**Tracked robot chassis with suspension**

**Who and why**
- Education suppliers sell it as a kit to schools, clubs and hobby builders, who add their own controller and payload. They want a robot that drives well on real floors and shows how it works.

**Use**
- Payload: 3 kg on the deck.
- At least 0.2 m/s on the level with full payload.
- Climbs and descends a 10 degree ramp, and turns on the spot on carpet, fully loaded.
- Every sprung wheel can rise at least 3 mm on a level floor at full payload, for cables and tile edges.
- Ground clearance: at least 15 mm.
- Indoors, dry, some dust.

**Size and mass**
- At most 320 x 270 x 150 mm without payload.
- At most 1.4 kg without cells and controller.
- Longest loose piece: 290 mm, to fit the carton.

**Must fit**
- Two 18650 cells in series (7.4 V), each 18 x 65 mm.
- A flat deck of at least 180 x 130 mm, with many fixing points for M3 accessories.
- A micro servo seat at each end: opening 13 x 24 mm, screws 28 mm apart.
- The owner's controller, which sends logic signals and needs 5 V and a reading of each track's movement.

**Safety and handling**
- A blocked track, or reversed or flat cells, must do no damage.
- Both tracks stop if the control signal is lost.
- Built by the owner with hand tools, without soldering.

**Business**
- 2,000 kits a year.
- Cost of the packed kit: at most 65 euros. Tooling must pay back at this volume.

---

**What 43 newtons ask of two tracks**

I allow 1.25 kg for the chassis, 0.1 kg for cells and 3 kg of payload: 4.35 kg, or 43 N. On a 10 degree ramp the slope takes 43 × sin 10° = 7.5 N. Rolling drag, guessed at a tenth of the weight, adds 4.3 N, so each track pulls about 6 N.

Turning on the spot is harder. With three wheels a side, 61.5 mm apart, and a friction of 0.8 on carpet, the scrubbing moment is 0.8 × 43 × 2/3 × 0.0615 = 1.4 N m. Over tracks 203 mm apart that is 7 N each, and 9 N with drag.

I choose a 25 mm gearmotor with a 75:1 gearbox and an encoder, rated at 0.29 N m. A 14-tooth sprocket on a 9.5 mm pitch has a pitch radius of 21.3 mm, so the rated pull is 0.29 / 0.0213 = 14 N. On two cells it runs free at 123 rpm: 14 × 9.5 mm × 123 / 60 = 0.27 m/s. Half the reduction would double the speed but leave 7 N, too little to turn.

**Where the sprocket goes**

A sprocket at one end of the track would have a generous wrap, but it would meet every step first and leave only one idler to set the tension. I put it high in the middle, at 89 mm, with a raised idler at each end. The two motors then sit end to end on one axis, well above the floor. From mounting face to rear shaft end each takes 67 mm, so the pair needs 134 mm, and I set the side plates 147 mm apart inside.

The price is wrap. The track leaves the sprocket at only about 15 degrees on each side, so one or two teeth do the work. I set the tooth roots low enough for a loaded knuckle to sit 0.3 mm inside the pitch circle, which lets the next one drop in.

**A frame from flat sheet**

A moulded hull would look tidy, but a tool of perhaps 20,000 euros is 10 euros a kit in the first year, out of 65. Sheet needs no such tool. Deck, side plates, arms, wheel discs and sprocket discs all come from 2 mm 5052-H32 aluminium, anodised. Steel of the same thickness fails on mass: the 202 x 146 mm deck alone would gain about 300 g.

The deck is laser cut. Each side plate is 256 mm long, in one piece, and is cut on a turret punch, which also lances the spring hooks. Its two folded flanges take four of the deck's eight M3 screws.

**Six arms that can't flip**

Rigid wheels would hang the robot on whichever wheel meets a cable. Vertical slides would need guides at six places. A trailing bell crank needs one pivot and one spring.

The wheel hangs 27 mm outboard of the plate's middle. If the whole robot lands on one wheel, that is 43 × 27 = 1,160 N mm. A plain bush in a 2 mm plate would take it as an edge load of about 580 N. I put a greased 6 x 12 mm thrust ball bearing on each face of the plate instead. On their 9 mm ball circle the load is about 130 N. Arm, brass bush and M4 screw turn as one, and the lock nut is drawn up only until the play is gone.

The lower leg is 24.5 mm long and leans back 10.4 degrees at rest. The spring pulls it toward plumb, so without a stop the arm could go over centre. A tab on the arm therefore swings between a fin of the plate and the belly's edge. All six arms swing 30 degrees, which lifts the wheel 5.4 mm.

The wheels trail their pivots by 24.5 × sin 10.4° = 4.4 mm. I set the middle pivots 4.5 mm ahead of the deck's centre, so their wheels stand under it. With all six pivots 21 mm further back, a payload at the deck's centre would sit well toward the nose on a descent, and a lifted rear wheel could come within a few tenths of a millimetre of its idler. Here it keeps more than 15 mm.

A wheel carries about 7 N at full payload. The spring, of 0.8 mm wire and 5.5 mm across, lets a wheel start to rise at about 6 N and reach its stop near 25 N. It then pulls 20 N, and the wire sees 1.26 × 8 × 20 × 4.7 / (π × 0.8³) = about 590 MPa. The loops bend at about 1,070 MPa, against a strength of about 2,000 MPa, so their fatigue life has to be worked out.

**Wheels and tracks**

Ten equal wheels serve as road wheels and idlers. Each is two stamped discs, 38 mm across and 17 mm apart, with a flanged bearing in each disc. The track's guide horns run in the gap.

A one-piece rubber track would grip better, but it needs a mould for the whole 637 mm loop and can't be opened. A moulded acetal link is small, and one symmetrical shape serves both tracks, 67 to a side. Whether 268,000 links a year pay back the mould, with its side cores, is still to be costed. Headed steel pins join them. The idlers' slots give 3 mm at each end, which takes up more than one link of slack.

**Power and leads**

The cell holder sits on the deck. The driver board hangs under its rear on four 15 mm standoffs that also serve as nuts for the deck screws, so the rest of the deck stays free. The motor plugs are rated at 3 A, so each bridge limits at 2.9 A and folds back to the motor's rated 1.4 A after about a second. At 2.9 A the sprocket gives 0.93 × 2.9 / 4.5 = 0.60 N m, a pull of 28 N. A 7 A fuse, reverse blocking and a low-voltage cut-off guard the cells. Open inputs brake the motors, and a relay on the board shorts both whenever their power is off. Battery, motors and controller have different plugs, and no lead crosses a moving joint.

**Building it**

The motors go on the side plates first, because the sprockets cover their screws. Sprockets, arms, springs, wheels and idlers follow, then the deck joins both sides, the board goes under it, and the tracks are wrapped and pinned last. An axle screw is reached from inboard while a 7 mm spanner holds the axle's flats. To service a track, the owner slackens an idler and drives out one pin.

**Check against the brief**

- Payload 3 kg: met. If only a 100 mm strip of the deck carries 30 N over the 129 mm between screw lines, it sees under 20 MPa, against a yield of about 190 MPa. An arm sees 43 × 20.5 / (11 × 2² / 6) = 120 MPa with the whole robot on one wheel.
- Speed: met by calculation at 7.4 V, about 0.25 m/s loaded. At the 6.1 V cut-off about 0.21 m/s is left, too close on a guessed drag, which has to be measured.
- Ramp and turning: the motors have the pull, 14 N against 9. Grip of acetal on a smooth ramp is to be tested. So is the descent: the payload belongs at the deck's centre, over the middle wheels, because well forward of that it could tip the robot onto its nose. How far from the deck's centre, forward or back, the payload may sit is to be found by sudden stops and starts on the ramp.
- Wheel travel of 3 mm: the room is there at all six, with at least 4.5 mm left at full payload on the level. A 3 mm rise takes about 18 N, though, so at a corner the body tilts first. A softer spring has to be worked out, and crossing cables is to be tested. Under a hard pull the taut track also lifts the rear wheel, or in reverse the front one, and uses up its travel.
- Clearance: met, 17 mm under the arms.
- Size: met, 283 x 244 x 132 mm, 134 high over the cells, and 288 long with the idlers fully out.
- Mass: estimated at 1.15 kg, perhaps 0.1 more with the board; to be weighed.
- Longest piece: met, 256 mm.
- Cells and servo seats: met, by the two-cell holder and 13 x 24 mm openings with screws 28 mm apart. The deck measures 202 x 146 mm, but a payload plate has to bridge the cell holder; whether that still counts as flat is to be asked of the buyer. The 3.0 mm accessory holes leave an M3 screw hardly any play and must grow to 3.2 mm.
- Controller supply, track readings, fault protection and stop on lost signal: specified for the driver board, whose circuit is still to be laid out and tested. The 5 V supply gives 0.15 A, encoders included, so it suits only a small controller. Braking from full speed may pass 4 A for some hundredths of a second.
- Hand tools, no soldering: the plugs see to the soldering. The effort of pressing in 20 bearings and 134 pins is to be tested.
- Indoor use: the wheel bearings are shielded, but the pivots' thrust bearings and the belly are open, and the gearboxes are unsealed. Dust life is to be tested.
- Cost: not costed; the kit and its tools' payback have to be, before release. One sheet gauge, one link and one wheel for ten places serve it.

I accept having no dampers. Two weak spots stay open: the short sprocket wrap with low teeth, which may skip on a slack track and then needs taller teeth; and the sprocket's overhang, carried by the gearmotor's bronze bush alone, whose radial limit the motor's maker has to give.

A robot that rolls away I don't accept: if flat cells cut the drives on a ramp, the slope's 7.5 N beats the guessed 4.3 N of drag, and without a brake only gear friction would hold the loaded robot. That is why the driver board's relay shorts both motors whenever their power is off. Even with no drag at all, the slope then puts 7.5 / 2 × 0.0213 = 0.08 N m on each shaft, which turns a shorted motor at 150 × 0.08 / 0.93 = 13 rpm, a creep of about 0.03 m/s. The relay costs some current while the robot is on. It belongs to the circuit that is still to be laid out, and the creep is to be tested with it; if friction doesn't stop it, a holding brake must be added.

design.py (build123d, millimetres) builds the pieces and their assembly, and ends with product, the parts list, where each made piece names the folder of its shop programs. Its other words: bodies: what moves as one, the first standing still; joins: how the copies of a body hold; joints: a tree, each at 0 in the pose drawn; flexible: thin and springy; stops: copies that meet at the end of a range; loops: pins that close a linkage; couples: gears, screws, belts and cables; springs: their two ends; cables: drawn only; order: each copy with the way it comes from, and how far; show: about six seconds of the product at work; carries: the load of its use; yearly: how many are made in a year; spec: the ratings, loads, sizes and flows of such a product; drives: what moves each axis; tools: tool points with their payload; tolerances: datums, sizes and fits that matter, by piece. Part 1 of 2:

FILE: design.py
"""Tracked robot chassis: x forward, y to the left, z up from the floor."""
import math
from functools import cache

from build123d import *


SHEET = 2  # deck, side plates, arms and discs
BEND_R = 2
M3_CLEAR, M4_CLEAR = 3.4, 4.5
LEAD_IN = 0.3

# Deck
DECK_L, DECK_W, DECK_R, DECK_Z = 202, 146, 10, 113.5  # DECK_Z: its top face
DECK_SCREW_XS, DECK_SCREW_Y = (-64, -34, 34, 64), 64.5
ACCESSORY_HOLE = 3
QUARTER_HOLES = [(92, 62.5), (34.5, 35), (34.5, 42.5), (41, 47), (57.5, 47), (65, 42.5), (65, 35), (41, 60), (57.5, 60)]  # in all four quarters
CONTROLLER_HOLES = [(16, -25), (23.5, -18), (31.5, -26), (31.5, 23), (38.5, 23), (52, -18), (60, 23), (65, -26), (-26.5, -26), (-48, -26)]
CORNER_SLOT_AT, CORNER_SLOT_L, SLOT_W = (84, 56), 18, 3
SERVO_X, SERVO_WINDOW, SERVO_SCREWS, SERVO_NOTCH = 78.5, (13, 24), 28, 3  # SG90 micro servo
CABLE_HOLE_X, CABLE_HOLE = 59.5, 10
CROSS_SLOT_X, CROSS_SLOT_L = 47, 30
LEAD_SLOT_AT, LEAD_SLOT = (-8.5, -20.5), (22, 5)

# Side plates: x and z as on the robot
PLATE_Y = 75.5  # outer face
FLANGE_Z, FLANGE_W, FLANGE_X = DECK_Z - SHEET, 16, (25, 74)
FLANGE_NOTCH = 7  # room for a nut under each accessory hole that a flange would cover
FLANGE_NOTCHES = [(s * x, y) for x, y in QUARTER_HOLES for s in (-1, 1) if x < FLANGE_X[1] and y + FLANGE_NOTCH / 2 > PLATE_Y - FLANGE_W]
SHOULDER_Z, NOTCH_X, NOTCH_Z = 106.5, 22, 103
SPROCKET_Z, IDLER_X, IDLER_Z, NOSE_X = 89, 118.5, 58.5, 116.5
IDLER_SLOT = (117.5, 120.5)  # under the large washers: the two idlers tension the track, by more than a link in all
PIVOT_X, PIVOT_PITCH, PIVOT_Z = -57, 61.5, 47  # the middle wheels, which trail, stand under the deck's centre
PIVOT_XS = [PIVOT_X + k * PIVOT_PITCH for k in range(3)]
FLANK_ARCS = [(NOSE_X, IDLER_Z, 11.5), (103.5, 60, 24), (116, 134.5, -50)]  # centre and radius; negative is hollow
HOLLOW_R, CHIN_ARC = 19, (98.5, 28, -20)  # the belly behind each pivot, and ahead of the front one
LIGHTNING = [(30, 82), (40, 84.5), (54.5, 81), (60.5, 85.5), (80.5, 75.5), (63, 94.5), (45, 95), (32.5, 90)]
ARC_SLOT_R, ARC_SLOT_W, ARC_SLOT_ANGLES = 15.5, 6.5, (85, 28)  # about each pivot: start and span
SPARE_MOTOR_HOLES = [(15.5, 2), (11.5, -5)]  # from the sprocket's axis, on both sides

# Track link: x from its tight pin to its free pin, z toward the tread
PITCH, TRACK_W, TRACK_Y = 9.5, 40, 101.5
LINKS, FRONT_LINKS = 67, 33  # in all, and from the top of the sprocket forward to under the middle wheel
REAR_SAG, REAR_SLACK = 12, 0.8  # the rear run hangs away from its road wheel by this angle, with this share of the loop's slack
HINGE_RANGE = (-19, 41)  # back against the tread, and inward until the horns meet
KNUCKLE_R, TREAD, CLEAT_W, HINGE_GAP = 1.6, 2.3, 2.2, 0.2
TIGHT_LANE, FREE_LANE, EDGE_LANE, WINDOW_LANE = (6.5, 14), (14.2, 17), (17.2, TRACK_W / 2), (9.5, 12.5)
BAR_W, RAMP_L, RIB_H, RIB_W, RIB_YS = 0.9, 2, 1.4, 0.9, (3.1, 9.05, 12.95)
CHEVRON_YS, CHEVRON, CHEVRON_ANGLE = (2, 5, 8.4, 12.9, 15.6), (1, 0.5), 25
HORN_X, HORN_Y, HORN_H, HORN_BASE, HORN_TIP = 4.4, 7.35, 5, (6.4, 1.7), (4.8, 1)
PIN_D, PIN_L, PIN_HEAD = 1.2, 39.5, (2, 0.4)
TIGHT_BORE, FREE_BORE, PIN_KNURL = 1.25, 1.4, (1.35, 2.5)  # only the straight knurl under the head grips: its crests cut into the acetal
TIGHT_BORE_BAND = [-0.04, 0.05]  # where the knurl sits
FREE_BORE_X = PITCH - (FREE_BORE - PIN_D) / 2  # a taut track keeps its pitch

# Wheels
WHEEL_D, WHEEL_GAP, WHEEL_BOLT_R = 38, 17, 8.5
WHEEL_SLOT_R, WHEEL_SLOT_W, WHEEL_SLOT_SPAN = 12.5, 4.6, 62
DISC_HOLE, SPACER_AF, SPACER_THREAD = 3.2, 4.7, 8
BEARING_BORE, BEARING_D, BEARING_W, BEARING_FLANGE = 4, 7, 2.5, (8.2, 0.6)  # MF74ZZ
BEARING_RING_D, BEARING_SEAT = 4.9, BEARING_D - 0.01  # press fit
WHEEL_W = WHEEL_GAP + 2 * SHEET
AXLE_Z = TREAD + KNUCKLE_R + WHEEL_D / 2

# Suspension
ARM_L, ARM_EYE_L, ARM_ANGLE = 24.5, 16.5, 138
ARM_HUB_R, ARM_FOOT_R, ARM_EYE_R, ARM_EYE_HOLE = 9.2, 5.5, 4.6, 4
ARM_LEAN = math.degrees(math.acos((PIVOT_Z - AXLE_Z) / ARM_L))  # all three arms trail alike, and their springs hold them on the rebound stops
ARM_LIFT = 30  # from there to the bump stops
ARM_BACK = 180 + math.degrees(math.asin((ARM_HUB_R - ARM_FOOT_R) / ARM_L))  # the way that the lower leg's rear edge faces
SPRING_D, SPRING_WIRE, SPRING_COILS, SPRING_FREE = 5.5, 0.8, 18, 25  # 6 N on a wheel start to lift it, and 25 N bring it to the bump stop

# Pivot: arm, bush and screw turn as one. A thrust ball bearing on each face of the plate takes the overhung wheel's moment, and the lock nut
# is drawn up until their play is gone; the bush carries only the radial load. Bearings and bush are greased
THRUST_BORE, THRUST_D, THRUST_H, THRUST_RACE, THRUST_PLAY = 6, 12, 4.5, 1.5, 0.2  # F6-12M
PIVOT_BORE, BUSH_D, BUSH_BORE, BUSH_FLANGE, BUSH_SHORT = THRUST_BORE, 5.96, 4.1, (8, 1), 0.3  # it ends short of the washer
PIVOT_STACK = 2 * (SHEET + THRUST_H)
BUSH_L = BUSH_FLANGE[1] + PIVOT_STACK - BUSH_SHORT
PIVOT_WASHER = 1.6  # thick, to span the bearing's bore
ARM_Y = PLATE_Y + THRUST_H  # inner face

# Stops: a tab behind the wheel, bent inward, swings between a fin of the plate (rebound) and the belly's edge (bump)
STOP_W, STOP_H, STOP_ROOT, STOP_DOWN = 5, 7, 10, 14.5  # its bend, from the pivot: behind the lower leg, and down along it
STOP_R = 2  # the fin's tip and root

# Tabs, bent outward, that carry the springs' loops
TAB_W, TAB_NOTCH, TAB_TIP = 3, 0.4, 2  # TAB_TIP: beyond the notches
TAB_OFFSET = BEND_R + SHEET / 2  # from the start of the bend to the middle of the tab
ARM_TAB_H, ARM_TAB_ROOT, ARM_TAB_ANGLE = 5, 5.2, -18  # from the arm's eye; the bend stands clear of its hole
ANCHOR_R, ANCHOR_H = 41.5, 3  # the loop on the side plate: from the pivot, and off the plate
LANCE_L, LANCE_RISE = 7.5, 50  # a hook: it leans away from the pull, which draws the loop toward its root
BEND_K = 0.38
BEND_ALLOWANCE = math.pi / 2 * (BEND_R + BEND_K * SHEET)

# Axle: z from the arm outward
AXLE_Y = ARM_Y + SHEET
AXLE_D, AXLE_JOURNAL, AXLE_STEP, WHEEL_END_PLAY = 8, 3.98, (4.8, 0.5), 0.4
AXLE_SHOULDER = TRACK_Y - WHEEL_W / 2 - BEARING_FLANGE[1] - AXLE_Y
AXLE_L = AXLE_SHOULDER + WHEEL_W + 2 * BEARING_FLANGE[1] + WHEEL_END_PLAY
AXLE_M4, AXLE_M2 = (5.6, 6.7), (6.5, 7.5)  # depth of thread and of hole
AXLE_FLATS, AXLE_FLAT_L = 7, 5.5  # a spanner holds it here while its screw is tightened
IDLER_SPACER_D, IDLER_SPACER_L = 12, AXLE_Y - PLATE_Y

# Sprocket
TEETH, SPROCKET_D, SPROCKET_GAP, SPROCKET_BOLT_R = 14, 45, 20, 11
TOOTH_ROOT, TOOTH_BASE, TOOTH_TIP, TOOTH_RADII = 19.6, 3, 2, (1.5, 0.9)  # a loaded knuckle seats just inside the pitch circle, so the next one drops in
SPROCKET_WINDOW_RS, SPROCKET_WINDOW_SPAN = (10, 15.8), 58
INDEX_HOLE, INDEX_R, INDEX_ANGLE = 2, 16, -45  # lines up the teeth of both discs
PITCH_R = PITCH / 2 / math.sin(math.pi / TEETH)
SPROCKET_TURN = 90 - 180 / TEETH
HUB_D, HUB_COLLAR, HUB_STEM, HUB_FLAT, HUB_PLAY = 12, 10, 10, 4, 0.1
HUB_L = HUB_COLLAR + LEAD_IN + SHEET + SPROCKET_GAP
HUB_Y = TRACK_Y + SPROCKET_GAP / 2 - HUB_L
HUB_M4, SET_SCREW_ZS = (8, 10), (3, 7)

# 25 mm gearmotor: z along the shaft from the mounting face
GEARBOX_D, GEARBOX_L, CAN_D, CAN_L, CAP_L = 25, 23, 24.4, 32.5, 1.5
BOSS_D, BOSS_L, MOTOR_SCREWS = 7, 2.5, 17
SHAFT_D, SHAFT_L, SHAFT_FLAT, SHAFT_FLAT_L = 4, 14.5, 3.5, 10
REAR_BOSS, REAR_SHAFT, GEAR_RATIO = (6.4, 1.4), (2, 10), 75
MOTOR_Y, MOTOR_END = PLATE_Y - SHEET, -GEARBOX_L - CAN_L
HUB_BORE_L = MOTOR_Y + SHAFT_L - HUB_Y  # the shaft's end meets the bore's flat floor when the teeth stand in the links' windows
ENCODER_Z, ENCODER_T, MAGNET = MOTOR_END - 3, 1.5, (13, 3.5)
ENCODER_PULSES = 2  # a turn of the rotor
HALL_ANGLE = 90 / ENCODER_PULSES  # between the two sensors
ENCODER_SOCKET, ENCODER_EAR, XH_PITCH, SOCKET_TURN = (11.5, 17.4, 6.1), 7, 2.5, 30  # JST XH, 3 A; it points rearward and down

# Holder for two 18650 cells
HOLDER_AT, HOLDER_W, HOLDER_L, HOLDER_H = (-6.5, 18), 41, 75, 18.5
HOLDER_END, HOLDER_SIDE, HOLDER_FLOOR, CELL_X, CELL_Z = 2.4, 1.2, 2, 10.2, 11
HOLDER_EDGE, HOLDER_GATE, EYELET_SPLITS = 0.9, (4, 0.3, 5), 6  # HOLDER_GATE: across, deep, and above the deck
HOLDER_SCREWS = [(-CELL_X, -18), (CELL_X, 18)]
LEAD_D, LEAD_XS, LEAD_Y = 1.5, {"black": -2, "red": 2}, LEAD_SLOT_AT[1] - 0.5
SLEEVE_D, SLEEVE_L = 2.7, 4.5  # keeps a lead off the edges of the deck's slot

BOARD_L, BOARD_W, BOARD_T, BOARD_R, BOARD_HOLE = 46, 138, 1.6, 3, 3.2
BOARD_X = sum(DECK_SCREW_XS[:2]) / 2
BOARD_HOLES = [(x - BOARD_X, s * DECK_SCREW_Y) for x in DECK_SCREW_XS[:2] for s in (-1, 1)]
TONGUE_END, TONGUE_Y = -DECK_L / 2 - 2 - BOARD_X, 36  # it brings the main switch and its lamp out past the deck's rear edge
MOTOR_PLUG_Y, BATTERY_PLUG_Y, CABLE_BEND = 22, -52, 5
VH_DEPTH, XH_DEPTH, PH_DEPTH, VH_PITCH = 14, 9.5, 7, 3.96  # JST sockets: their pins from the rear edge
CELL_VOLTS, MOTOR_VOLTS, STALL_AMPS, LIMIT_AMPS = 7.4, 9, 4.5, 2.9  # the motor's ratings, and the most that its bridge gives it
M3_NUT_H, STANDOFF_AF, STANDOFF_L = 2.4, 5.5, 15  # the owner's screws, nuts, plugs and servo stay clear of the board
BOARD_Z = FLANGE_Z - SHEET - STANDOFF_L  # its bare back; the parts hang down

UP = (Align.CENTER, Align.CENTER, Align.MIN)
DOWN = (Align.CENTER, Align.CENTER, Align.MAX)


def polar(r, angle, about=(0, 0)):
    return about[0] + r * math.cos(math.radians(angle)), about[1] + r * math.sin(math.radians(angle))


def bearing_to(a, b):
    return math.degrees(math.atan2(b[1] - a[1], b[0] - a[0]))


def tangent_way(a, b):
    """The outward normal of the tangent from arc a to arc b."""
    return bearing_to(a, b) - 90 + math.degrees(math.asin((a[2] - b[2]) / math.dist(a[:2], b[:2])))


def wrapped(arcs):
    """The face inside arcs (x, y, radius) that are joined by their tangents, counter-clockwise; radius 0 is a corner."""
    ways = [tangent_way(a, b) for a, b in zip(arcs, arcs[1:] + arcs[:1])]
    edges = []
    for a, b, before, after in zip(arcs, arcs[1:] + arcs[:1], ways[-1:] + ways, ways):
        if a[2]:
            turn = (after - before) % 360 if a[2] > 0 else -((before - after) % 360)
            edges.append(Edge.make_three_point_arc(*(polar(a[2], before + turn * k / 2, a) for k in range(3))))
        edges.append(Edge.make_line(polar(a[2], after, a), polar(b[2], after, b)))
    return Face(Wire(edges))


def rounded(corners):
    """The face inside corners (x, y, radius), counter-clockwise."""
    arcs = []
    for a, b, c in zip(corners[-1:] + corners, corners, corners[1:] + corners[:1]):
        turn = (bearing_to(b, c) - bearing_to(a, b) + 180) % 360 - 180
        r = math.copysign(b[2], turn)
        arcs.append((*polar(r / math.cos(math.radians(turn / 2)), bearing_to(a, b) + turn / 2 + 90, b), r))
    return wrapped(arcs)


def arc_slot(centre, r, start, span, width):
    with BuildSketch() as slot:
        with BuildLine(mode=Mode.PRIVATE) as path:
            CenterArc(centre, r, start, span)
        SlotArc(path.wire(), width)
    return slot.sketch


def turned(profile):
    """A solid of revolution about z from (radius, z) corners."""
    with BuildPart() as solid:
        with BuildSketch(Plane.XZ):
            Polygon(*profile, align=None)
        revolve(axis=Axis.Z)
    return solid.part


def drilled(d, pitch, thread, depth):
    """A blind tapped hole from z = 0 upward, with its lead-in and the drill's point."""
    core = (d - pitch) / 2
    return turned([(0, 0), (d / 2 + 0.1, 0), (d / 2, 0.1), (d / 2, thread), (core, thread), (core, depth), (0, depth + 0.6 * core)])


def tab_blank(start, end, width, notched):
    """A tab in the flat, along x, with a round tip; two notches take a spring's loop."""
    with BuildSketch() as blank:
        add(rounded([(start, -width / 2, 0), (end, -width / 2, 1), (end, width / 2, 1), (start, width / 2, 0)]))
        if notched:
            with Locations((end - TAB_TIP, 0)), GridLocations(0, width + SPRING_WIRE - TAB_NOTCH, 1, 2):
                Circle((SPRING_WIRE + TAB_NOTCH) / 2, mode=Mode.SUBTRACT)
    return blank.sketch


def tab_length(height):
    """In the flat, from the start of the bend."""
    return BEND_ALLOWANCE + height - BEND_R


def bent_tab(height, width, notched):
    """It leaves a sheet whose top is z = 0 along +x, and turns up."""
    with BuildPart() as tab:
        with BuildSketch(Plane.XZ):
            with Locations((0, BEND_R)):
                Circle(BEND_R + SHEET)
                Circle(BEND_R, mode=Mode.SUBTRACT)
                Rectangle(BEND_R + SHEET, BEND_R + SHEET, align=(Align.MIN, Align.MAX), mode=Mode.INTERSECT)
        extrude(amount=width / 2, both=True)
        extrude(Plane((BEND_R, 0, 0), x_dir=(0, 0, 1), z_dir=(1, 0, 0)) * tab_blank(BEND_R, height, width, notched), SHEET, dir=(1, 0, 0))
    return tab.part


def stop_spot(x, lift, back, down):
    """A point by the pivot at x: so far from it toward the lower leg's rear and down along the leg, with the arm lifted by that angle."""
    way = ARM_BACK - ARM_LEAN - lift
    return polar(down, way + 90, polar(back, way, (x, PIVOT_Z)))


def stop_arcs(k):
    """The belly behind pivot k: a hollow, the bump stop's straight edge, and the fin whose rear edge is the rebound stop."""
    x, lift, inner, top = PIVOT_XS[k], ARM_LIFT, STOP_ROOT + BEND_R, STOP_DOWN - STOP_W / 2
    root = (top + STOP_R + (inner + STOP_R) * math.sin(math.radians(-lift))) / math.cos(math.radians(lift))
    return [(*stop_spot(x, lift, inner + SHEET + 0.5, top + HOLLOW_R), -HOLLOW_R), (*stop_spot(x, 0, inner + STOP_R, root), -STOP_R),
            (*stop_spot(x, 0, inner - STOP_R, top + STOP_W - 1), STOP_R)]


BELLY_ARCS = [*stop_arcs(0), *stop_arcs(1), *stop_arcs(2), CHIN_ARC]
ARM_FOOT, ARM_EYE = polar(ARM_L, -90), polar(ARM_EYE_L, ARM_ANGLE - 90)
ARM_POST = polar(ARM_TAB_ROOT + TAB_OFFSET, ARM_TAB_ANGLE, ARM_EYE)
ARM_TABS = [(Location(ARM_EYE, ARM_TAB_ANGLE) * Pos(ARM_TAB_ROOT, 0), TAB_W, ARM_TAB_H, True),  # bend, width, height, and whether it takes the spring
            (Location((0, 0), ARM_BACK) * Pos(STOP_ROOT, STOP_DOWN), STOP_W, STOP_H, False)]
ANCHOR = polar(ANCHOR_R, bearing_to((0, 0), ARM_POST))  # the spring pulls the arm toward plumb, which lies beyond the rebound stop
ANCHOR_ROOTS = [(x + ANCHOR[0] - (ANCHOR_H + SHEET / 2) / math.tan(math.radians(LANCE_RISE)), PIVOT_Z + ANCHOR[1]) for x in PIVOT_XS]


# ---------------------------------------------------------------- frame

def deck_blank():
    quarters = [(a, b) for a in (-1, 1) for b in (-1, 1)]
    with BuildSketch() as blank:
        RectangleRounded(DECK_L, DECK_W, DECK_R)
        with Locations(*[(x, s * DECK_SCREW_Y) for x in DECK_SCREW_XS for s in (-1, 1)], *[(HOLDER_AT[0] + x, HOLDER_AT[1] + y) for x, y in HOLDER_SCREWS]):
            Circle(M3_CLEAR / 2, mode=Mode.SUBTRACT)
        with Locations(*[(a * x, b * y) for x, y in QUARTER_HOLES for a, b in quarters], *CONTROLLER_HOLES):
            Circle(ACCESSORY_HOLE / 2, mode=Mode.SUBTRACT)
        with Locations(*[Location((a * CORNER_SLOT_AT[0], b * CORNER_SLOT_AT[1]), -45 * a * b) for a, b in quarters]):
            SlotOverall(CORNER_SLOT_L, SLOT_W, mode=Mode.SUBTRACT)
        with GridLocations(2 * SERVO_X, 0, 2, 1):
            RectangleRounded(*SERVO_WINDOW, 0.5, mode=Mode.SUBTRACT)
            SlotCenterToCenter(SERVO_SCREWS, SERVO_NOTCH, rotation=90, mode=Mode.SUBTRACT)
        with GridLocations(2 * CABLE_HOLE_X, 0, 2, 1):
            Circle(CABLE_HOLE / 2, mode=Mode.SUBTRACT)
        with Locations((CROSS_SLOT_X, 0)):
            SlotOverall(CROSS_SLOT_L, SLOT_W, rotation=90, mode=Mode.SUBTRACT)
        with Locations(LEAD_SLOT_AT):
            SlotOverall(*LEAD_SLOT, mode=Mode.SUBTRACT)
    return blank.sketch


def make_deck():
    with BuildPart() as deck:
        extrude(deck_blank(), SHEET)
    return deck.part


def side_plate_web(bore=PIVOT_BORE):
    """The upright part, as far as the bend."""
    top, (inner, outer) = FLANGE_Z - SHEET - BEND_R, FLANGE_X
    front = [*FLANK_ARCS, (outer, SHOULDER_Z, 0), (outer, top, 0), (inner, top, 0), (inner, SHOULDER_Z, 0), (NOTCH_X, NOTCH_Z, 0)]
    with BuildSketch() as web:
        add(wrapped([*BELLY_ARCS, *front, *[(-x, z, r) for x, z, r in reversed(front)]]))
        window = rounded([(x, z, 0.3) for x, z in LIGHTNING])
        add([window, window.mirror(Plane.YZ)], mode=Mode.SUBTRACT)
        with Locations((0, IDLER_Z)), GridLocations(sum(IDLER_SLOT), 0, 2, 1):
            SlotCenterToCenter(IDLER_SLOT[1] - IDLER_SLOT[0], M4_CLEAR, mode=Mode.SUBTRACT)
        with Locations(*[(x, PIVOT_Z) for x in PIVOT_XS]):
            Circle(bore / 2, mode=Mode.SUBTRACT)
            add(arc_slot((0, 0), ARC_SLOT_R, *ARC_SLOT_ANGLES, ARC_SLOT_W), mode=Mode.SUBTRACT)
        with Locations((0, SPROCKET_Z)):
            Circle(BOSS_D / 2 + 0.1, mode=Mode.SUBTRACT)
            with Locations((0, -MOTOR_SCREWS / 2), (0, MOTOR_SCREWS / 2), *[(s * x, z) for x, z in SPARE_MOTOR_HOLES for s in (-1, 1)]):
                Circle(M3_CLEAR / 2, mode=Mode.SUBTRACT)
    return web.sketch


def lance_section():
    """The tab that rises from the sheet's middle plane at the origin."""
    mitre, (x, y) = SHEET / 2 * math.tan(math.radians(LANCE_RISE / 2)), polar(SHEET / 2, LANCE_RISE + 90)
    tip = polar(LANCE_L, LANCE_RISE)
    return rounded([(-SHEET, -SHEET / 2, 0), (mitre, -SHEET / 2, SHEET / 2), (tip[0] - x, tip[1] - y, 0), (tip[0] + x, tip[1] + y, 0), (-mitre, SHEET / 2, 0), (-SHEET, SHEET / 2, 0)])


def side_plate(inboard):
    """The outer face lies on y = 0, and the flanges point to +y (inboard = 1) or to -y."""
    outside, web = BEND_R + SHEET, side_plate_web()
    with BuildPart() as plate:
        extrude(Plane.XZ * web, SHEET, dir=(0, 1, 0))
        for x, z in ANCHOR_ROOTS:
            with Locations((x, 0, z)):
                Box(LANCE_L, 2 * SHEET, TAB_W, align=(Align.MIN, Align.CENTER, Align.CENTER), mode=Mode.SUBTRACT)
            extrude(Location((x, SHEET / 2, z), (180, 0, 0)) * lance_section(), TAB_W / 2, both=True)
        for start in (-FLANGE_X[1], FLANGE_X[0]):
            with BuildSketch(Plane.YZ.offset(start)):
                with Locations((outside, FLANGE_Z - outside)):
                    Circle(outside)
                    Circle(BEND_R, mode=Mode.SUBTRACT)
                    Rectangle(outside, outside, align=(Align.MAX, Align.MIN), mode=Mode.INTERSECT)
                with Locations((outside, FLANGE_Z)):
                    Rectangle(FLANGE_W - outside, SHEET, align=(Align.MIN, Align.MAX))
            extrude(amount=FLANGE_X[1] - FLANGE_X[0])
        with Locations(*[(x, PLATE_Y - DECK_SCREW_Y, FLANGE_Z) for x in DECK_SCREW_XS]):
            Hole(M3_CLEAR / 2, SHEET)
        with Locations(*[(x, PLATE_Y - y, FLANGE_Z) for x, y in FLANGE_NOTCHES]):
            Hole(FLANGE_NOTCH / 2, SHEET)
        if inboard < 0:
            mirror(about=Plane.XZ, mode=Mode.REPLACE)
    return plate.part


def make_right_side_plate():
    return side_plate(1)


def make_left_side_plate():
    return side_plate(-1)


# ---------------------------------------------------------------- suspension and wheels

def arm_outline():
    """The flat part, as far as the tabs' bends; the pivot is the origin and the lower leg points to -y."""
    hub = (0, 0, ARM_HUB_R)
    with BuildSketch() as outline:
        add(wrapped([hub, (*ARM_FOOT, ARM_FOOT_R)]))
        add(wrapped([hub, (*ARM_EYE, ARM_EYE_R)]))
        fillet(outline.vertices().sort_by_distance(polar(ARM_HUB_R, ARM_ANGLE / 2 - 90))[0], SHEET)
        for bend, width, *_ in ARM_TABS:
            with Locations(bend):
                Rectangle(ARM_TAB_ROOT, width, align=(Align.MAX, Align.CENTER))
    return outline.sketch


def arm(outboard):
    """The inner face lies on z = 0, and the spring's tab points to +z (outboard = 1) or to -z; the stop points the other way."""
    outline = arm_outline()
    tabs = [bend * (Pos(0, 0, SHEET) if sprung else Rot(180, 0, 0)) * bent_tab(height, width, sprung) for bend, width, height, sprung in ARM_TABS]
    with BuildPart() as crank:
        extrude(outline, SHEET)
        for at, d in (((0, 0), PIVOT_BORE), (ARM_FOOT, M4_CLEAR), (ARM_EYE, ARM_EYE_HOLE)):
            with Locations(at):
                Hole(d / 2)
        add(tabs)
        if outboard < 0:
            mirror(about=Plane.XY, mode=Mode.REPLACE)
    return crank.part


def make_right_arm():
    return arm(1)


def make_left_arm():
    return arm(-1)


def make_pivot_bush():
    with BuildPart() as bush:
        Cylinder(BUSH_FLANGE[0] / 2, BUSH_FLANGE[1], align=UP)
        Cylinder(BUSH_D / 2, BUSH_L, align=UP)
        chamfer(bush.edges().filter_by(GeomType.CIRCLE).sort_by(Axis.Z)[-1], LEAD_IN)
        Hole(BUSH_BORE / 2)
    return bush.part


def spring_posts(s, k):
    """The middles of the two tabs between which spring k of side s hangs."""
    pivot = (PIVOT_XS[k], PIVOT_Z)
    x, z = polar(math.hypot(*ARM_POST), bearing_to((0, 0), ARM_POST) - ARM_LEAN, pivot)
    return Vector(x, s * (AXLE_Y + ARM_TAB_H - TAB_TIP), z), Vector(pivot[0] + ANCHOR[0], s * (PLATE_Y + ANCHOR_H), pivot[1] + ANCHOR[1])


SPRING_FITTED = round(math.dist(*spring_posts(1, 1)) + SPRING_D - SPRING_WIRE, 1)  # over the loops, on the middle of the wire


def make_spring():
    # A tube for the coils as fitted, and a ring on a cross wire for each loop
    wire, mean, body = SPRING_WIRE / 2, SPRING_D - SPRING_WIRE, SPRING_FITTED - 2 * SPRING_D + SPRING_WIRE
    with BuildPart() as coil:
        with Locations((0, 0, SPRING_FITTED / 2)):
            Cylinder(SPRING_D / 2, body)
            Hole(SPRING_D / 2 - SPRING_WIRE)
            with Locations((0, 0, -body / 2), (0, 0, body / 2)):
                Box(mean, 0.8 * SPRING_WIRE, 0.8 * SPRING_WIRE)
            with Locations(*[Location((0, 0, s * (body + SPRING_D) / 2), (90, 0, 0)) for s in (-1, 1)]):
                Torus(mean / 2, wire)
            Box(2 * SPRING_D, 2 * SPRING_D, SPRING_FITTED, mode=Mode.INTERSECT)
    return coil.part


def wheel_disc_blank(bore=BEARING_SEAT):
    with BuildSketch() as blank:
        Circle(WHEEL_D / 2)
        Circle(bore / 2, mode=Mode.SUBTRACT)
        with PolarLocations(WHEEL_BOLT_R, 3):
            Circle(DISC_HOLE / 2, mode=Mode.SUBTRACT)
        with PolarLocations(0, 3, start_angle=60):
            add(arc_slot((0, 0), WHEEL_SLOT_R, -WHEEL_SLOT_SPAN / 2, WHEEL_SLOT_SPAN, WHEEL_SLOT_W), mode=Mode.SUBTRACT)
    return blank.sketch


def make_wheel_disc():
    with BuildPart() as disc:
        extrude(wheel_disc_blank(), SHEET)
    return disc.part


def axle_profile():
    body, journal, step, c = AXLE_D / 2, AXLE_JOURNAL / 2, AXLE_STEP[0] / 2, LEAD_IN
    end = AXLE_SHOULDER - AXLE_STEP[1]  # the step bears on the bearing's inner ring only
    return [(body - c, 0), (body, c), (body, end - c), (body - c, end), (step, end), (step, AXLE_SHOULDER), (journal, AXLE_SHOULDER), (journal, AXLE_L - c), (journal - c, AXLE_L)]


def make_axle():
    with BuildPart() as axle:
        add(turned([(0, 0), *axle_profile(), (0, AXLE_L)]))
        add(drilled(4, 0.7, *AXLE_M4), mode=Mode.SUBTRACT)
        with Locations(Location((0, 0, AXLE_L), (180, 0, 0))):
            add(drilled(2, 0.4, *AXLE_M2), mode=Mode.SUBTRACT)
        with PolarLocations(AXLE_FLATS / 2, 2):
            Box(AXLE_D, AXLE_D, AXLE_FLAT_L, align=(Align.MIN, Align.CENTER, Align.MIN), mode=Mode.SUBTRACT)
    return axle.part


def make_idler_spacer():
    with BuildPart() as spacer:
        Cylinder(IDLER_SPACER_D / 2, IDLER_SPACER_L, align=UP)
        chamfer(spacer.edges().filter_by(GeomType.CIRCLE).sort_by(Axis.Z)[-1], LEAD_IN)
        Hole(M4_CLEAR / 2)
    return spacer.part


# ---------------------------------------------------------------- sprocket

def sprocket_blank():
    tooth = [(TOOTH_ROOT, -TOOTH_BASE / 2, TOOTH_RADII[0]), (SPROCKET_D / 2, -TOOTH_TIP / 2, TOOTH_RADII[1])]
    tooth += [(x, -y, r) for x, y, r in reversed(tooth)]
    (inner, outer), half = SPROCKET_WINDOW_RS, SPROCKET_WINDOW_SPAN / 2
    window = [*[(*polar(outer, half * k / 3), 0.8) for k in (-3, -1, 1, 3)], (*polar(inner, half), 0.8), (inner, 0, inner), (*polar(inner, -half), 0.8)]
    with BuildSketch() as blank:
        add(rounded([(*polar(math.hypot(x, y), bearing_to((0, 0), (x, y)) + 360 * k / TEETH), r) for k in range(TEETH) for x, y, r in tooth]))
        with PolarLocations(0, 3):
            add(rounded(window), mode=Mode.SUBTRACT)
        with PolarLocations(SPROCKET_BOLT_R, 3, start_angle=60):
            Circle(DISC_HOLE / 2, mode=Mode.SUBTRACT)
        with Locations(polar(INDEX_R, INDEX_ANGLE)):
            Circle(INDEX_HOLE / 2, mode=Mode.SUBTRACT)
    return blank.sketch


def outer_sprocket_blank():
    with BuildSketch() as blank:
        add(sprocket_blank())
        Circle(SHAFT_D / 2 + HUB_PLAY, mode=Mode.SUBTRACT)
    return blank.sketch


def inner_sprocket_blank():
    with BuildSketch() as bore:  # keyed on the hub's flat
        Circle(HUB_STEM / 2 + HUB_PLAY)
        split(bisect_by=Plane.YZ.offset(HUB_FLAT + HUB_PLAY), keep=Keep.BOTTOM)
    with BuildSketch() as blank:
        add(sprocket_blank())
        add(bore.sketch, mode=Mode.SUBTRACT)
    return blank.sketch


def make_outer_sprocket():
    with BuildPart() as disc:
        extrude(outer_sprocket_blank(), SHEET)
    return disc.part


def make_inner_sprocket():
    with BuildPart() as disc:
        extrude(inner_sprocket_blank(), SHEET)
    return disc.part


def hub_profile():
    collar, stem, c = HUB_D / 2, HUB_STEM / 2, LEAD_IN
    return [(collar - c, 0), (collar, c), (collar, HUB_COLLAR - c), (collar - c, HUB_COLLAR), (stem, HUB_COLLAR), (stem, HUB_L - c), (stem - c, HUB_L)]


def make_sprocket_hub():
    bore = SHAFT_D / 2
    with BuildPart() as hub:
        add(turned([(0, HUB_BORE_L), (bore, HUB_BORE_L), (bore, LEAD_IN), (bore + LEAD_IN, 0), *hub_profile(), (0, HUB_L)]))
        with Locations(Location((0, 0, HUB_L), (180, 0, 0))):
            add(drilled(4, 0.7, *HUB_M4), mode=Mode.SUBTRACT)
        with Locations((HUB_FLAT, 0, HUB_COLLAR)):
            Box(HUB_D, HUB_D, HUB_L, align=(Align.MIN, Align.CENTER, Align.MIN), mode=Mode.SUBTRACT)
        with Locations(*[Location((0, 0, z), (0, 90, 0)) for z in SET_SCREW_ZS]):
            Cylinder(1.5, HUB_D, align=UP, mode=Mode.SUBTRACT)
    return hub.part


# ---------------------------------------------------------------- track

def make_track_link():
    near, far, r = KNUCKLE_R + HINGE_GAP, PITCH - KNUCKLE_R - HINGE_GAP, KNUCKLE_R
    with BuildSketch() as roller:  # a knuckle with its cleat
        Circle(r)
        Polygon((-r, 0), (r, 0), (CLEAT_W / 2, TREAD), (-CLEAT_W / 2, TREAD), align=None)
        Circle(TREAD, mode=Mode.INTERSECT)
    with BuildSketch() as web:  # the running face, and the bar that falls into the pockets
        add(rounded([(near, -r, 0), (far, -r, 0), (far, 0, 0), (near + BAR_W + 0.4, 0, RAMP_L), (near + BAR_W, TREAD, 0), (near, TREAD, 0)]))
    with BuildSketch() as tight:
        add(roller.sketch)
        Polygon((0, -r), (near, -r), (near, TREAD), (0, TREAD), align=None)
    with BuildSketch() as free:
        with Locations((PITCH, 0)):
            add(roller.sketch)
        Polygon((far, -r), (PITCH, -r), (PITCH, 0), (far, 0), align=None)
    with BuildSketch() as edge:
        Circle(r)
        Polygon((0, -r), (far, -r), (far, RIB_H), (near, r), (0, r), align=None)
    with BuildSketch() as rib:
        Polygon((near, 0), (far, 0), (far, RIB_H), (near, RIB_H), align=None)
    lanes = [(web, 0, WINDOW_LANE[0]), (web, WINDOW_LANE[1], EDGE_LANE[0]), (edge, *EDGE_LANE),
             (tight, TIGHT_LANE[0], WINDOW_LANE[0]), (roller, *WINDOW_LANE), (tight, WINDOW_LANE[1], TIGHT_LANE[1]),
             (free, 0, TIGHT_LANE[0] - HINGE_GAP), (free, *FREE_LANE), *[(rib, y - RIB_W / 2, y + RIB_W / 2) for y in RIB_YS]]
    with BuildPart() as link:
        for profile, start, end in lanes:
            extrude(Plane.XZ.offset(-start) * profile.sketch, end - start, dir=(0, 1, 0))
        for z, size in ((-r, HORN_BASE), (-r - HORN_H, HORN_TIP)):
            with BuildSketch(Plane.XY.offset(z)):
                with Locations((HORN_X, HORN_Y)):
                    Rectangle(*size)
        loft(ruled=True)
        fillet(link.edges().group_by(Axis.Z)[0].filter_by(Axis.Y), 1)
        with Locations(*[Location((near / 2, y, TREAD), (0, 0, CHEVRON_ANGLE)) for y in CHEVRON_YS]):
            Box(PITCH / 2 + 1, *CHEVRON, align=DOWN, mode=Mode.SUBTRACT)
        for x, bore in ((0, TIGHT_BORE), (FREE_BORE_X, FREE_BORE)):
            with Locations(Location((x, 0, 0), (90, 0, 0))):
                Cylinder(bore / 2, TRACK_W, mode=Mode.SUBTRACT)
        mirror(about=Plane.XZ)
    return link.part


def track_pin_profile():
    (head, high), (knurl, length), r = PIN_HEAD, PIN_KNURL, PIN_D / 2
    return [(0, -PIN_L), (r - 0.2, -PIN_L), (r, 0.4 - PIN_L), (r, -length - LEAD_IN), (knurl / 2, -length), (knurl / 2, 0),
            (head / 2, 0), (head / 2, high - 0.2), (head / 2 - 0.2, high), (0, high)]


def make_track_pin():
    return turned(track_pin_profile())


def wheel_centres():
    """Rear idler, the three road wheels, front idler."""
    return [(-IDLER_X, IDLER_Z), *[polar(ARM_L, -90 - ARM_LEAN, (x, PIVOT_Z)) for x in PIVOT_XS], (IDLER_X, IDLER_Z)]


def round_idler(pin, idler, hand):
    """The heading of the link that leaves this pin for the idler, on which the pins ride in a circle; hand 1 is clockwise."""
    far, r = math.dist(pin, idler), math.hypot(WHEEL_D / 2 + KNUCKLE_R, PITCH / 2)
    off = math.asin(r / far) if far > math.hypot(r, PITCH) else math.acos((far ** 2 + PITCH ** 2 - r ** 2) / (2 * far * PITCH))
    return bearing_to(pin, idler) + hand * math.degrees(off)


def off_floor(before, pin, wheel, hand):
    """The heading of the link that rises from this pin: it lies on the road wheel, and bends no more than on the sprocket."""
    onto = bearing_to(pin, wheel) - hand * math.degrees(math.asin(min(1, (WHEEL_D / 2 + KNUCKLE_R) / math.dist(pin, wheel))))
    last = bearing_to(before, pin)
    return last + hand * min(hand * swing(onto, last), 360 / TEETH)


def swing(a, b):
    """The clockwise turn from heading a to heading b."""
    return (a - b + 180) % 360 - 180


def taut_ends(hand, phase, ground_x):
    """Half a loop (hand 1 is the front): the pins from the top of the sprocket round the idler, those from the floor
    round the end road wheel, and the number of links that hang slack between them."""
    idler, wheel = wheel_centres()[2 + 2 * hand], wheel_centres()[2 + hand]
    seats = [polar(PITCH_R, 90 - (phase + hand * k) * 360 / TEETH, (0, SPROCKET_Z)) for k in range(4)]
    down, up = seats[:1], [(ground_x, TREAD)]
    while hand * swing(bearing_to(down[-1], seats[len(down)]), round_idler(down[-1], idler, hand)) > 0:
        down.append(seats[len(down)])
    while down[-1][1] > idler[1] or hand * swing(round_idler(down[-1], idler, hand), round_idler(down[-1], wheel, hand)) > 0:
        down.append(polar(PITCH, round_idler(down[-1], idler, hand), down[-1]))
    while hand * (up[-1][0] - wheel[0]) < 0:
        up.append((up[-1][0] + hand * PITCH, TREAD))
    while hand * swing(bearing_to(up[-1], down[-1]), off_floor(*up[-2:], wheel, hand)) > REAR_SAG * (hand < 0):
        up.append(polar(PITCH, off_floor(*up[-2:], wheel, hand), up[-1]))
    return down, up, (FRONT_LINKS if hand > 0 else LINKS - FRONT_LINKS) + 2 - len(down) - len(up)


def slack(down, up, links):
    return links * PITCH - math.dist(down[-1], up[-1])


def half_loop(hand, down, up, links):
    """The slack links hang in an arc, with the same kink at each pin."""
    low, high, chord = 0, 20, bearing_to(down[-1], up[-1])
    for _ in range(40):
        kink = (low + high) / 2
        span = PITCH * math.sin(math.radians(links * kink / 2)) / math.sin(math.radians(kink / 2))
        low, high = (kink, high) if span > math.dist(down[-1], up[-1]) else (low, kink)
    for k in range(links - 1):
        down.append(polar(PITCH, chord + hand * kink * ((links - 1) / 2 - k), down[-1]))
    return down + up[::-1]


@cache
def track_pins(travel=0):
    """The pins of a track, clockwise as seen from the robot's right, after it has run so many pitches forward."""
    whole, phase = divmod(travel, 1)
    ground_x = wheel_centres()[2][0] - phase * PITCH
    for _ in range(12):  # both lower runs share the slack
        front, rear = taut_ends(1, phase, ground_x), taut_ends(-1, phase, ground_x)
        ground_x += (1 - REAR_SLACK) * slack(*rear) - REAR_SLACK * slack(*front)
    pins = half_loop(1, *front) + half_loop(-1, *rear)[-2:0:-1]
    return pins[int(whole):] + pins[:int(whole)]


def headings(pins):
    return [bearing_to(a, b) for a, b in zip(pins, pins[1:] + pins[:1])]


def kinks(pins):
    """How far each link is bent inward from the one before it."""
    ways = headings(pins)
    return [swing(a, b) for a, b in zip(ways[-1:] + ways, ways)]


# ---------------------------------------------------------------- bought parts

def cap_screw(d, length):
    """ISO 4762"""
    head, key = {2: (3.8, 1.5), 3: (5.5, 2.5), 4: (7, 3)}[d]
    with BuildPart() as screw:
        add(turned([(0, -length), (0.4 * d, -length), (d / 2, 0.1 * d - length), (d / 2, 0), (head / 2, 0), (head / 2, 0.9 * d), (head / 2 - 0.1 * d, d), (0, d)]))
        with BuildSketch(Plane.XY.offset(d)):
            RegularPolygon(key / 2, 6, major_radius=False)
        extrude(amount=-0.55 * d, mode=Mode.SUBTRACT)
    return screw.part


def make_holder_screw():
    """ISO 10642 M3 x 10"""
    with BuildPart() as screw:
        add(turned([(0, -10), (1.2, -10), (1.5, -9.7), (1.5, -1.86), (3.36, 0), (0, 0)]))
        with BuildSketch():
            RegularPolygon(1, 6, major_radius=False)
        extrude(amount=-1.2, mode=Mode.SUBTRACT)
    return screw.part


def make_set_screw():
    """ISO 4026 M3 x 4"""
    with BuildPart() as screw:
        add(turned([(0, -4), (1.15, -4), (1.5, -3.65), (1.5, 0), (0, 0)]))
        with BuildSketch():
            RegularPolygon(0.75, 6, major_radius=False)
        extrude(amount=-1.5, mode=Mode.SUBTRACT)
    return screw.part


def hexagon(across, height, bore, dome=0):
    """A nut or spacer with broken corners; dome is the collar of a lock nut."""
    flat, corner = across / 2, across / math.sqrt(3)
    with BuildPart() as nut:
        with BuildSketch():
            RegularPolygon(flat, 6, major_radius=False, rotation=30)
        extrude(amount=height)
        add(turned([(0, 0), (flat - 0.1, 0), (corner + 0.1, 0.4), (corner + 0.1, height - 0.4), (flat - 0.1, height), (0, height)]), mode=Mode.INTERSECT)
        if dome:
            add(turned([(0, height), (flat - 0.2, height), (flat - 0.2, height + dome - 0.5), (flat - 0.7, height + dome), (0, height + dome)]))
        Hole(bore / 2)
    return nut.part


def ring(bore, outside, height):
    with BuildPart() as washer:
        Cylinder(outside / 2, height, align=UP)
        Hole(bore / 2)
    return washer.part


def make_bearing_outer():
    """The flange stands on z = 0."""
    (flange, thick), r, shield = BEARING_FLANGE, BEARING_D / 2, BEARING_RING_D / 2 + 0.05
    return turned([(shield, 0.25), (r - 0.4, 0.25), (r - 0.4, 0), (flange / 2, 0), (flange / 2, thick), (r, thick), (r, BEARING_W),
                   (r - 0.4, BEARING_W), (r - 0.4, BEARING_W - 0.25), (shield, BEARING_W - 0.25)])


def make_thrust_housing_washer():
    """It lies on the plate, at z = 0, with its bore clear of the bush."""
    return ring(THRUST_BORE + THRUST_PLAY, THRUST_D, THRUST_RACE)


def make_thrust_shaft_washer():
    """With the caged balls, as a plain ring that runs on the housing washer."""
    bore, outside, balls, top = THRUST_BORE / 2, (THRUST_D - THRUST_PLAY) / 2, (THRUST_BORE + THRUST_D) / 4, THRUST_H - THRUST_RACE
    return turned([(balls - 1, THRUST_RACE), (balls + 1, THRUST_RACE), (balls + 1, top), (outside, top), (outside, THRUST_H), (bore, THRUST_H), (bore, top), (balls - 1, top)])


def make_gearbox():
    r, seam = GEARBOX_D / 2, 0.2
    with BuildPart() as box:
        add(turned([(BOSS_D / 2, 0), (r - 0.3, 0), (r, -0.3), *[p for z in (-5.5, -18) for p in ((r, z + seam), (r - seam, z), (r, z - seam))],
                    (r, 0.4 - GEARBOX_L), (r - 0.4, -GEARBOX_L), (2.5, -GEARBOX_L), (2.5, -20), (r - 1, -20), (r - 1, -6), (BOSS_D / 2, -6)]))
        with GridLocations(0, MOTOR_SCREWS, 1, 2):
            Cylinder(1.5, 5.5, align=DOWN, mode=Mode.SUBTRACT)
    return box.part


def make_motor_bush():
    with BuildPart() as bush:
        with Locations((0, 0, BOSS_L)):
            Cylinder(BOSS_D / 2, BOSS_L + 6, align=DOWN)
        Hole(SHAFT_D / 2 + 0.02)
    return bush.part


def make_output_shaft():
    """With the last gear of the train, as a plain wheel."""
    r = SHAFT_D / 2 - 0.01
    with BuildPart() as shaft:
        add(turned([(0, -14), (r, -14), (r, -9), (6.2, -9), (6.2, -6.1), (r, -6.1), (r, SHAFT_L - LEAD_IN), (r - LEAD_IN, SHAFT_L), (0, SHAFT_L)]))
        with Locations((SHAFT_FLAT - SHAFT_D / 2, 0, SHAFT_L)):
            Box(SHAFT_D, SHAFT_D, SHAFT_FLAT_L, align=(Align.MIN, Align.CENTER, Align.MAX), mode=Mode.SUBTRACT)
    return shaft.part


def make_motor_can():
    """With its two magnets."""
    r, back, bore = CAN_D / 2, MOTOR_END + CAP_L, REAR_SHAFT[0] / 2 + 0.02
    with BuildPart() as can:
        add(turned([(bore, -GEARBOX_L), (r - 0.6, -GEARBOX_L), (r, -GEARBOX_L - 0.6), (r, back), (r - 0.8, back), (r - 0.8, -GEARBOX_L - 2), (bore, -GEARBOX_L - 2)]))
        with BuildSketch(Plane.XY.offset(-GEARBOX_L - 5)):
            Circle(r - 0.8)
            Circle(8.8, mode=Mode.SUBTRACT)
            Rectangle(CAN_D, 6, mode=Mode.SUBTRACT)
        extrude(amount=-18)
    return can.part


def make_motor_cap():
    """With its brushes and the two tags that carry the encoder board."""
    with BuildPart() as cap:
        with Locations((0, 0, MOTOR_END)):
            Cylinder(CAN_D / 2, CAP_L, align=UP)
            Cylinder(REAR_BOSS[0] / 2, REAR_BOSS[1], align=DOWN)
            with GridLocations(0, 16, 1, 2):
                Box(2, 0.5, MOTOR_END - ENCODER_Z - ENCODER_T, align=DOWN)
            with GridLocations(0, 10.2, 1, 2):
                Box(2.5, 4, 5.5, align=UP)
        Hole(REAR_SHAFT[0] / 2 + 0.02)
    return cap.part


def make_motor_rotor():
    """Pinion, armature, commutator and rear shaft."""
    r, end = REAR_SHAFT[0] / 2, MOTOR_END - REAR_BOSS[1] - REAR_SHAFT[1]
    steps = [(-14.1, 2.1), (-19.5, r), (-GEARBOX_L - 2.1, 2.5), (-GEARBOX_L - 4, 8.4), (-GEARBOX_L - 24, 3), (MOTOR_END + CAP_L + 0.1, r), (end, 0)]
    return turned([(0, steps[0][0]), *[p for (z, d), (next_z, _) in zip(steps, steps[1:]) for p in ((d, z), (d, next_z))], (0, end)])


def make_encoder_board():
    with BuildPart() as board:
        with BuildSketch(Plane.XY.offset(ENCODER_Z)):
            Circle(CAN_D / 2)
            Rectangle(CAN_D / 2 + ENCODER_EAR, ENCODER_SOCKET[1] + 1, align=(Align.MAX, Align.CENTER))
            Circle(2, mode=Mode.SUBTRACT)
        extrude(amount=ENCODER_T)
        with Locations((0, 0, ENCODER_Z)), PolarLocations(MAGNET[0] / 2 + 1.5, 2, -HALL_ANGLE / 2, 2 * HALL_ANGLE):  # Hall sensors, a quarter of a pulse apart
            Box(1.5, 4, 4.5, align=DOWN)
    return board.part


def make_encoder_socket():
    """JST XH, six ways, with its plug."""
    with BuildPart() as socket:
        with Locations((-CAN_D / 2 - ENCODER_EAR, 0, ENCODER_Z)):
            Box(*ENCODER_SOCKET, align=(Align.MIN, Align.CENTER, Align.MAX))
            with Locations((0, 0, -0.4)):
                Box(2, ENCODER_SOCKET[1] - 1, ENCODER_SOCKET[2] - 0.8, align=(Align.MAX, Align.CENTER, Align.MAX))
    return socket.part

def make_holder_tray():
    half, inside = HOLDER_L / 2, HOLDER_L - 2 * HOLDER_END
    with BuildPart() as tray:
        with BuildSketch(Plane.XZ):
            add(rounded([(-HOLDER_W / 2, 0, 2), (HOLDER_W / 2, 0, 2), (HOLDER_W / 2, HOLDER_H, 4.5), (-HOLDER_W / 2, HOLDER_H, 4.5)]))
        extrude(amount=half, both=True)
        fillet(tray.faces().filter_by(Axis.Y).edges(), HOLDER_EDGE)
        with Locations(Location((HOLDER_W / 2, 0, HOLDER_GATE[2]), (0, 90, 0))):
            Cylinder(HOLDER_GATE[0] / 2, HOLDER_GATE[1], align=DOWN, mode=Mode.SUBTRACT)
        with BuildSketch(Plane.XZ):  # the side walls lean in over the cells
            side = HOLDER_W / 2 - HOLDER_SIDE
            add(rounded([(-side, HOLDER_FLOOR, 0), (side, HOLDER_FLOOR, 0), (side, HOLDER_H - 1.2, 3.5), (-side, HOLDER_H - 1.2, 3.5)]))
            with Locations((0, HOLDER_H - 1.6)):
                Rectangle(HOLDER_W, 4, align=(Align.CENTER, Align.MIN))
        extrude(amount=inside / 2, both=True, mode=Mode.SUBTRACT)
        with BuildSketch(Plane.YZ):  # finger notches, and slits that let the walls spring
            with Locations((0, HOLDER_H)):
                Trapezoid(24, 10, 110)
                with GridLocations(inside - 3.5, 0, 2, 1):
                    SlotOverall(13, 3.5, rotation=90)
        extrude(amount=HOLDER_W, both=True, mode=Mode.SUBTRACT)
        Box(1.2, inside, CELL_Z, align=UP)
        with Locations(*[Location((x, s * half, CELL_Z), (90, 0, 0)) for x in (-CELL_X, CELL_X) for s in (-1, 1)]):
            Cylinder(4.3, 2, mode=Mode.SUBTRACT)
            Cylinder(1.5, 2 * HOLDER_END, mode=Mode.SUBTRACT)
        with Locations((0, -half, 10)):
            Box(1.5, 2, 8.5, mode=Mode.SUBTRACT)
        with Locations(*[(x, -half, 0) for x in LEAD_XS.values()]):
            Box(2.2, 2 * HOLDER_END + 2, 4, align=UP, mode=Mode.SUBTRACT)
        with Locations(*[(x, y, HOLDER_FLOOR) for x, y in HOLDER_SCREWS]):
            CounterSinkHole(1.6, 3.36, counter_sink_angle=90)
    return tray.part


def make_holder_rivet():
    """A split eyelet with its contact washer; z = 0 is the floor of the recess."""
    wall = 1 - HOLDER_END
    with BuildPart() as eyelet:
        add(turned([(1, 0.6), (2.1, 0.6), (2.6, 0), (1.5, 0), (1.5, wall), (4.5, wall), (4.5, wall - 0.4), (2.5, wall - 0.5), (2, wall - 1.2), (1, wall - 1.2)]))
        with PolarLocations(1.9, EYELET_SPLITS):
            Box(1, 0.4, 1, align=(Align.MIN, Align.CENTER, Align.MIN), mode=Mode.SUBTRACT)
    return eyelet.part


def make_holder_spring():
    coil = Helix(pitch=2.6, height=8, radius=5.5, cone_angle=-18)
    with BuildPart() as spring:
        with BuildSketch(Plane(coil @ 0, z_dir=coil % 0)):
            Circle(0.4)
        sweep(path=coil, is_frenet=True)
    return spring.part


# ---------------------------------------------------------------- layout

SIDES, STATIONS = {"right": -1, "left": 1}, ("rear", "middle", "front")
PINS = track_pins()
KINKS = kinks(PINS)
IDLER_LINK, CLOSING_HINGES = 16, (8, 50)  # the link that rides on the front idler, and the two hinges that the loop sets
places, bodies, odometer = {}, {"frame": []}, dict.fromkeys(SIDES, 0)
joins, joints, stops, loops, couples, drives, springs, cables, order, wheels, show = ([] for _ in range(11))
ALONG_Y, INVERTED, FRAME, INSTANT = [0, 1, 0], Rot(180, 0, 0), 1 / 12, 0.001


def put(piece, body, place):
    places.setdefault(piece, []).append(place)
    copy = f"{piece}-{len(places[piece])}"
    bodies.setdefault(body, []).append(copy)
    return copy


def across(s, at, y, turn=0, facing=1):
    """A place on side s whose z points outboard (facing 1) or inboard, and whose x is turned about it."""
    x, z = polar(1, turn)
    return Plane((at[0], s * y, at[1]), x_dir=(x, 0, z), z_dir=(0, s * facing, 0)).location


def step(copies, way, travel=30):
    return {"put": list(copies), "from": list(way), "travel": travel}


def hinge(name, on, at, y, **more):
    joints.append({"name": name, "type": "hinge", "on": on, "moves": name, "at": [at[0], y, at[1]], "axis": ALONG_Y, **more})


def bolt_discs(s, body, at, spacer, gap, radius, turn):
    """Three spacers, and their screws from inboard and from outboard."""
    spots = [(polar(radius, turn + 120 * k, at), turn + 120 * k) for k in range(3)]
    return ([put(spacer, body, across(s, p, TRACK_Y - gap / 2, a)) for p, a in spots],
            *([put("Screw M3x8", body, across(s, p, TRACK_Y + f * (gap / 2 + SHEET), a, f)) for p, a in spots] for f in (-1, 1)))


def fit_wheel(s, name, carrier, at, turn):
    """A wheel on its axle, built aside as a group; the bearings' flanges lie outward, so shoulder and washer keep them in their seats."""
    out, back = (0, s, 0), (0, -s, 0)
    discs, bearings = [], []
    for f in (-1, 1):
        face = TRACK_Y + f * WHEEL_W / 2
        discs.append(put("Wheel disc", name, across(s, at, face, turn, -f)))
        seat = across(s, at, face + f * BEARING_FLANGE[1], 0, -f)
        bearings.append([put("Bearing outer ring", name, seat), put("Bearing inner ring", carrier, seat)])
        joins.append([bearings[-1][0], discs[-1], "press"])
    spacers, inner_screws, outer_screws = bolt_discs(s, name, at, "Wheel spacer", WHEEL_GAP, WHEEL_BOLT_R, turn)
    axle = put("Axle", carrier, across(s, at, AXLE_Y))
    washer = put("Washer M2", carrier, across(s, at, AXLE_Y + AXLE_L))
    screw = put("Screw M2x5", carrier, across(s, at, AXLE_Y + AXLE_L + 0.3))
    hinge(name, carrier, at, s * TRACK_Y)
    wheels.append(name)
    order.append({"group": name, "steps": [{"put": discs[:1]}, step(bearings[0], back), step(spacers, out), step(inner_screws, back), step(discs[1:], out), step(outer_screws, out),
                                           step(bearings[1], out), step([axle], back, 40), step([washer], out), step([screw], out)]})


def fit_drive(s, side):
    """Gearmotor and sprocket."""
    name, rotor, at, out, back = f"{side} sprocket", f"{side} rotor", (0, SPROCKET_Z), (0, s, 0), (0, -s, 0)
    face, turning = across(s, at, MOTOR_Y), across(s, at, MOTOR_Y, SPROCKET_TURN)
    case = [put(piece, "frame", face) for piece in ("Gearbox", "Motor bush")]
    case += [put(piece, "frame", across(s, at, MOTOR_Y, SOCKET_TURN)) for piece in ("Motor can", "Motor cap", "Encoder board", "Encoder socket")]
    shaft, armature = put("Output shaft", name, turning), put("Motor rotor", rotor, face)
    magnet = put("Encoder magnet", rotor, face * Pos(0, 0, ENCODER_Z - 1 - MAGNET[1]))
    screws = [put("Screw M3x6", "frame", across(s, (0, SPROCKET_Z + k * MOTOR_SCREWS / 2), PLATE_Y)) for k in (-1, 1)]
    hub_place = across(s, at, HUB_Y, SPROCKET_TURN)
    hub = put("Sprocket hub", name, hub_place)
    set_screws = [put("Set screw", name, hub_place * Location((SHAFT_FLAT - SHAFT_D / 2 + 4, 0, z), (0, 90, 0))) for z in SET_SCREW_ZS]
    inner, outer = (put(piece, name, across(s, at, y, SPROCKET_TURN)) for piece, y in (("Inner sprocket", TRACK_Y - SPROCKET_GAP / 2 - SHEET), ("Outer sprocket", TRACK_Y + SPROCKET_GAP / 2)))
    spacers, inner_screws, outer_screws = bolt_discs(s, name, at, "Sprocket spacer", SPROCKET_GAP, SPROCKET_BOLT_R, SPROCKET_TURN + 60)
    centre = put("Screw M4x8", name, across(s, at, TRACK_Y + SPROCKET_GAP / 2 + SHEET))
    hinge(name, "frame", at, s * MOTOR_Y)
    hinge(rotor, "frame", at, s * (MOTOR_Y - GEARBOX_L))
    couples.append({"follows": rotor, "drive": name, "ratio": GEAR_RATIO, "between": [armature, shaft], "unit": True})
    # At 9 V the motor stalls at 0.93 N m and runs free at 150 rpm; these are its figures on two cells, through the bridge's current limit
    drives.append({"joint": name, "by": [case[0], shaft], "rated": 0.29, "peak": round(0.93 * LIMIT_AMPS / STALL_AMPS, 2), "speed": round(900 * CELL_VOLTS / MOTOR_VOLTS), "brake": False})
    order.append({"group": name, "steps": [{"put": [inner]}, step(spacers, out), step(inner_screws, back), step([outer], out), step(outer_screws, out), step([hub], back, 40), step([centre], out)]})
    x, z = polar(1, SPROCKET_TURN)
    return [step([*case, shaft, armature, magnet], back), step(screws, out), step([f"@{name}"], out), step(set_screws, (x, 0, z), 10)]


def fit_arm(s, side, k):
    """Bell crank k with its pivot, spring and road wheel."""
    station = STATIONS[k]
    name, wheel, pivot, foot, out, back = f"{side} {station} arm", f"{side} {station} wheel", (PIVOT_XS[k], PIVOT_Z), wheel_centres()[k + 1], (0, s, 0), (0, -s, 0)
    crank = put(f"{side.title()} arm", name, across(s, pivot, ARM_Y, -ARM_LEAN, -s))
    outer, inner = ([put("Thrust housing washer", "frame", seat), put("Thrust shaft washer", name, seat)] for seat in (across(s, pivot, PLATE_Y), across(s, pivot, MOTOR_Y, 0, -1)))
    bush = put("Pivot bush", name, across(s, pivot, AXLE_Y + BUSH_FLANGE[1], 0, -1))
    screw = put("Screw M4x22", name, across(s, pivot, AXLE_Y + BUSH_FLANGE[1]))
    washer = put("Thick washer M4", name, across(s, pivot, AXLE_Y - PIVOT_STACK, 0, -1))
    nut = put("Lock nut M4", name, across(s, pivot, AXLE_Y - PIVOT_STACK - PIVOT_WASHER, 0, -1))
    axle_screw = put("Screw M4x6", name, across(s, foot, ARM_Y, 0, -1))
    hinge(name, "frame", pivot, s * (PLATE_Y - SHEET / 2), range=[0, ARM_LIFT])
    stops.extend({"joint": name, "at": lift, "between": [crank, f"{side.title()} side plate-1"]} for lift in (0, ARM_LIFT))
    fit_wheel(s, wheel, name, foot, (58, 16, 10)[k])
    post, anchor = spring_posts(s, k)
    way = (anchor - post).normalized()
    coil = put("Spring", "frame", Plane((post + anchor - way * SPRING_FITTED) / 2, x_dir=way.cross(Vector(out)), z_dir=way).location)
    springs.append({"copy": coil, "from": [name, list(post - way * TAB_W / 2)], "to": ["frame", list(anchor + way * TAB_W / 2)]})
    order.append({"group": name, "steps": [{"put": [crank]}, step([bush], out), step([screw], out), step(outer, back)]})
    return [step([f"@{name}"], out), step(inner, back), step([washer], back), step([nut], back), step([coil], out), step([f"@{wheel}"], out), step([axle_screw], back)]


def fit_idler(s, side, station, at, turn):
    name, out, back = f"{side} {station} idler", (0, s, 0), (0, -s, 0)
    spacer = put("Idler spacer", "frame", across(s, at, PLATE_Y))
    washer = put("Large washer M4", "frame", across(s, at, MOTOR_Y, 0, -1))
    screw = put("Screw M4x14", "frame", across(s, at, MOTOR_Y - 1, 0, -1))
    fit_wheel(s, name, "frame", at, turn)
    return [step([washer], back), step([screw], back), step([spacer], out), step([f"@{name}"], out)]
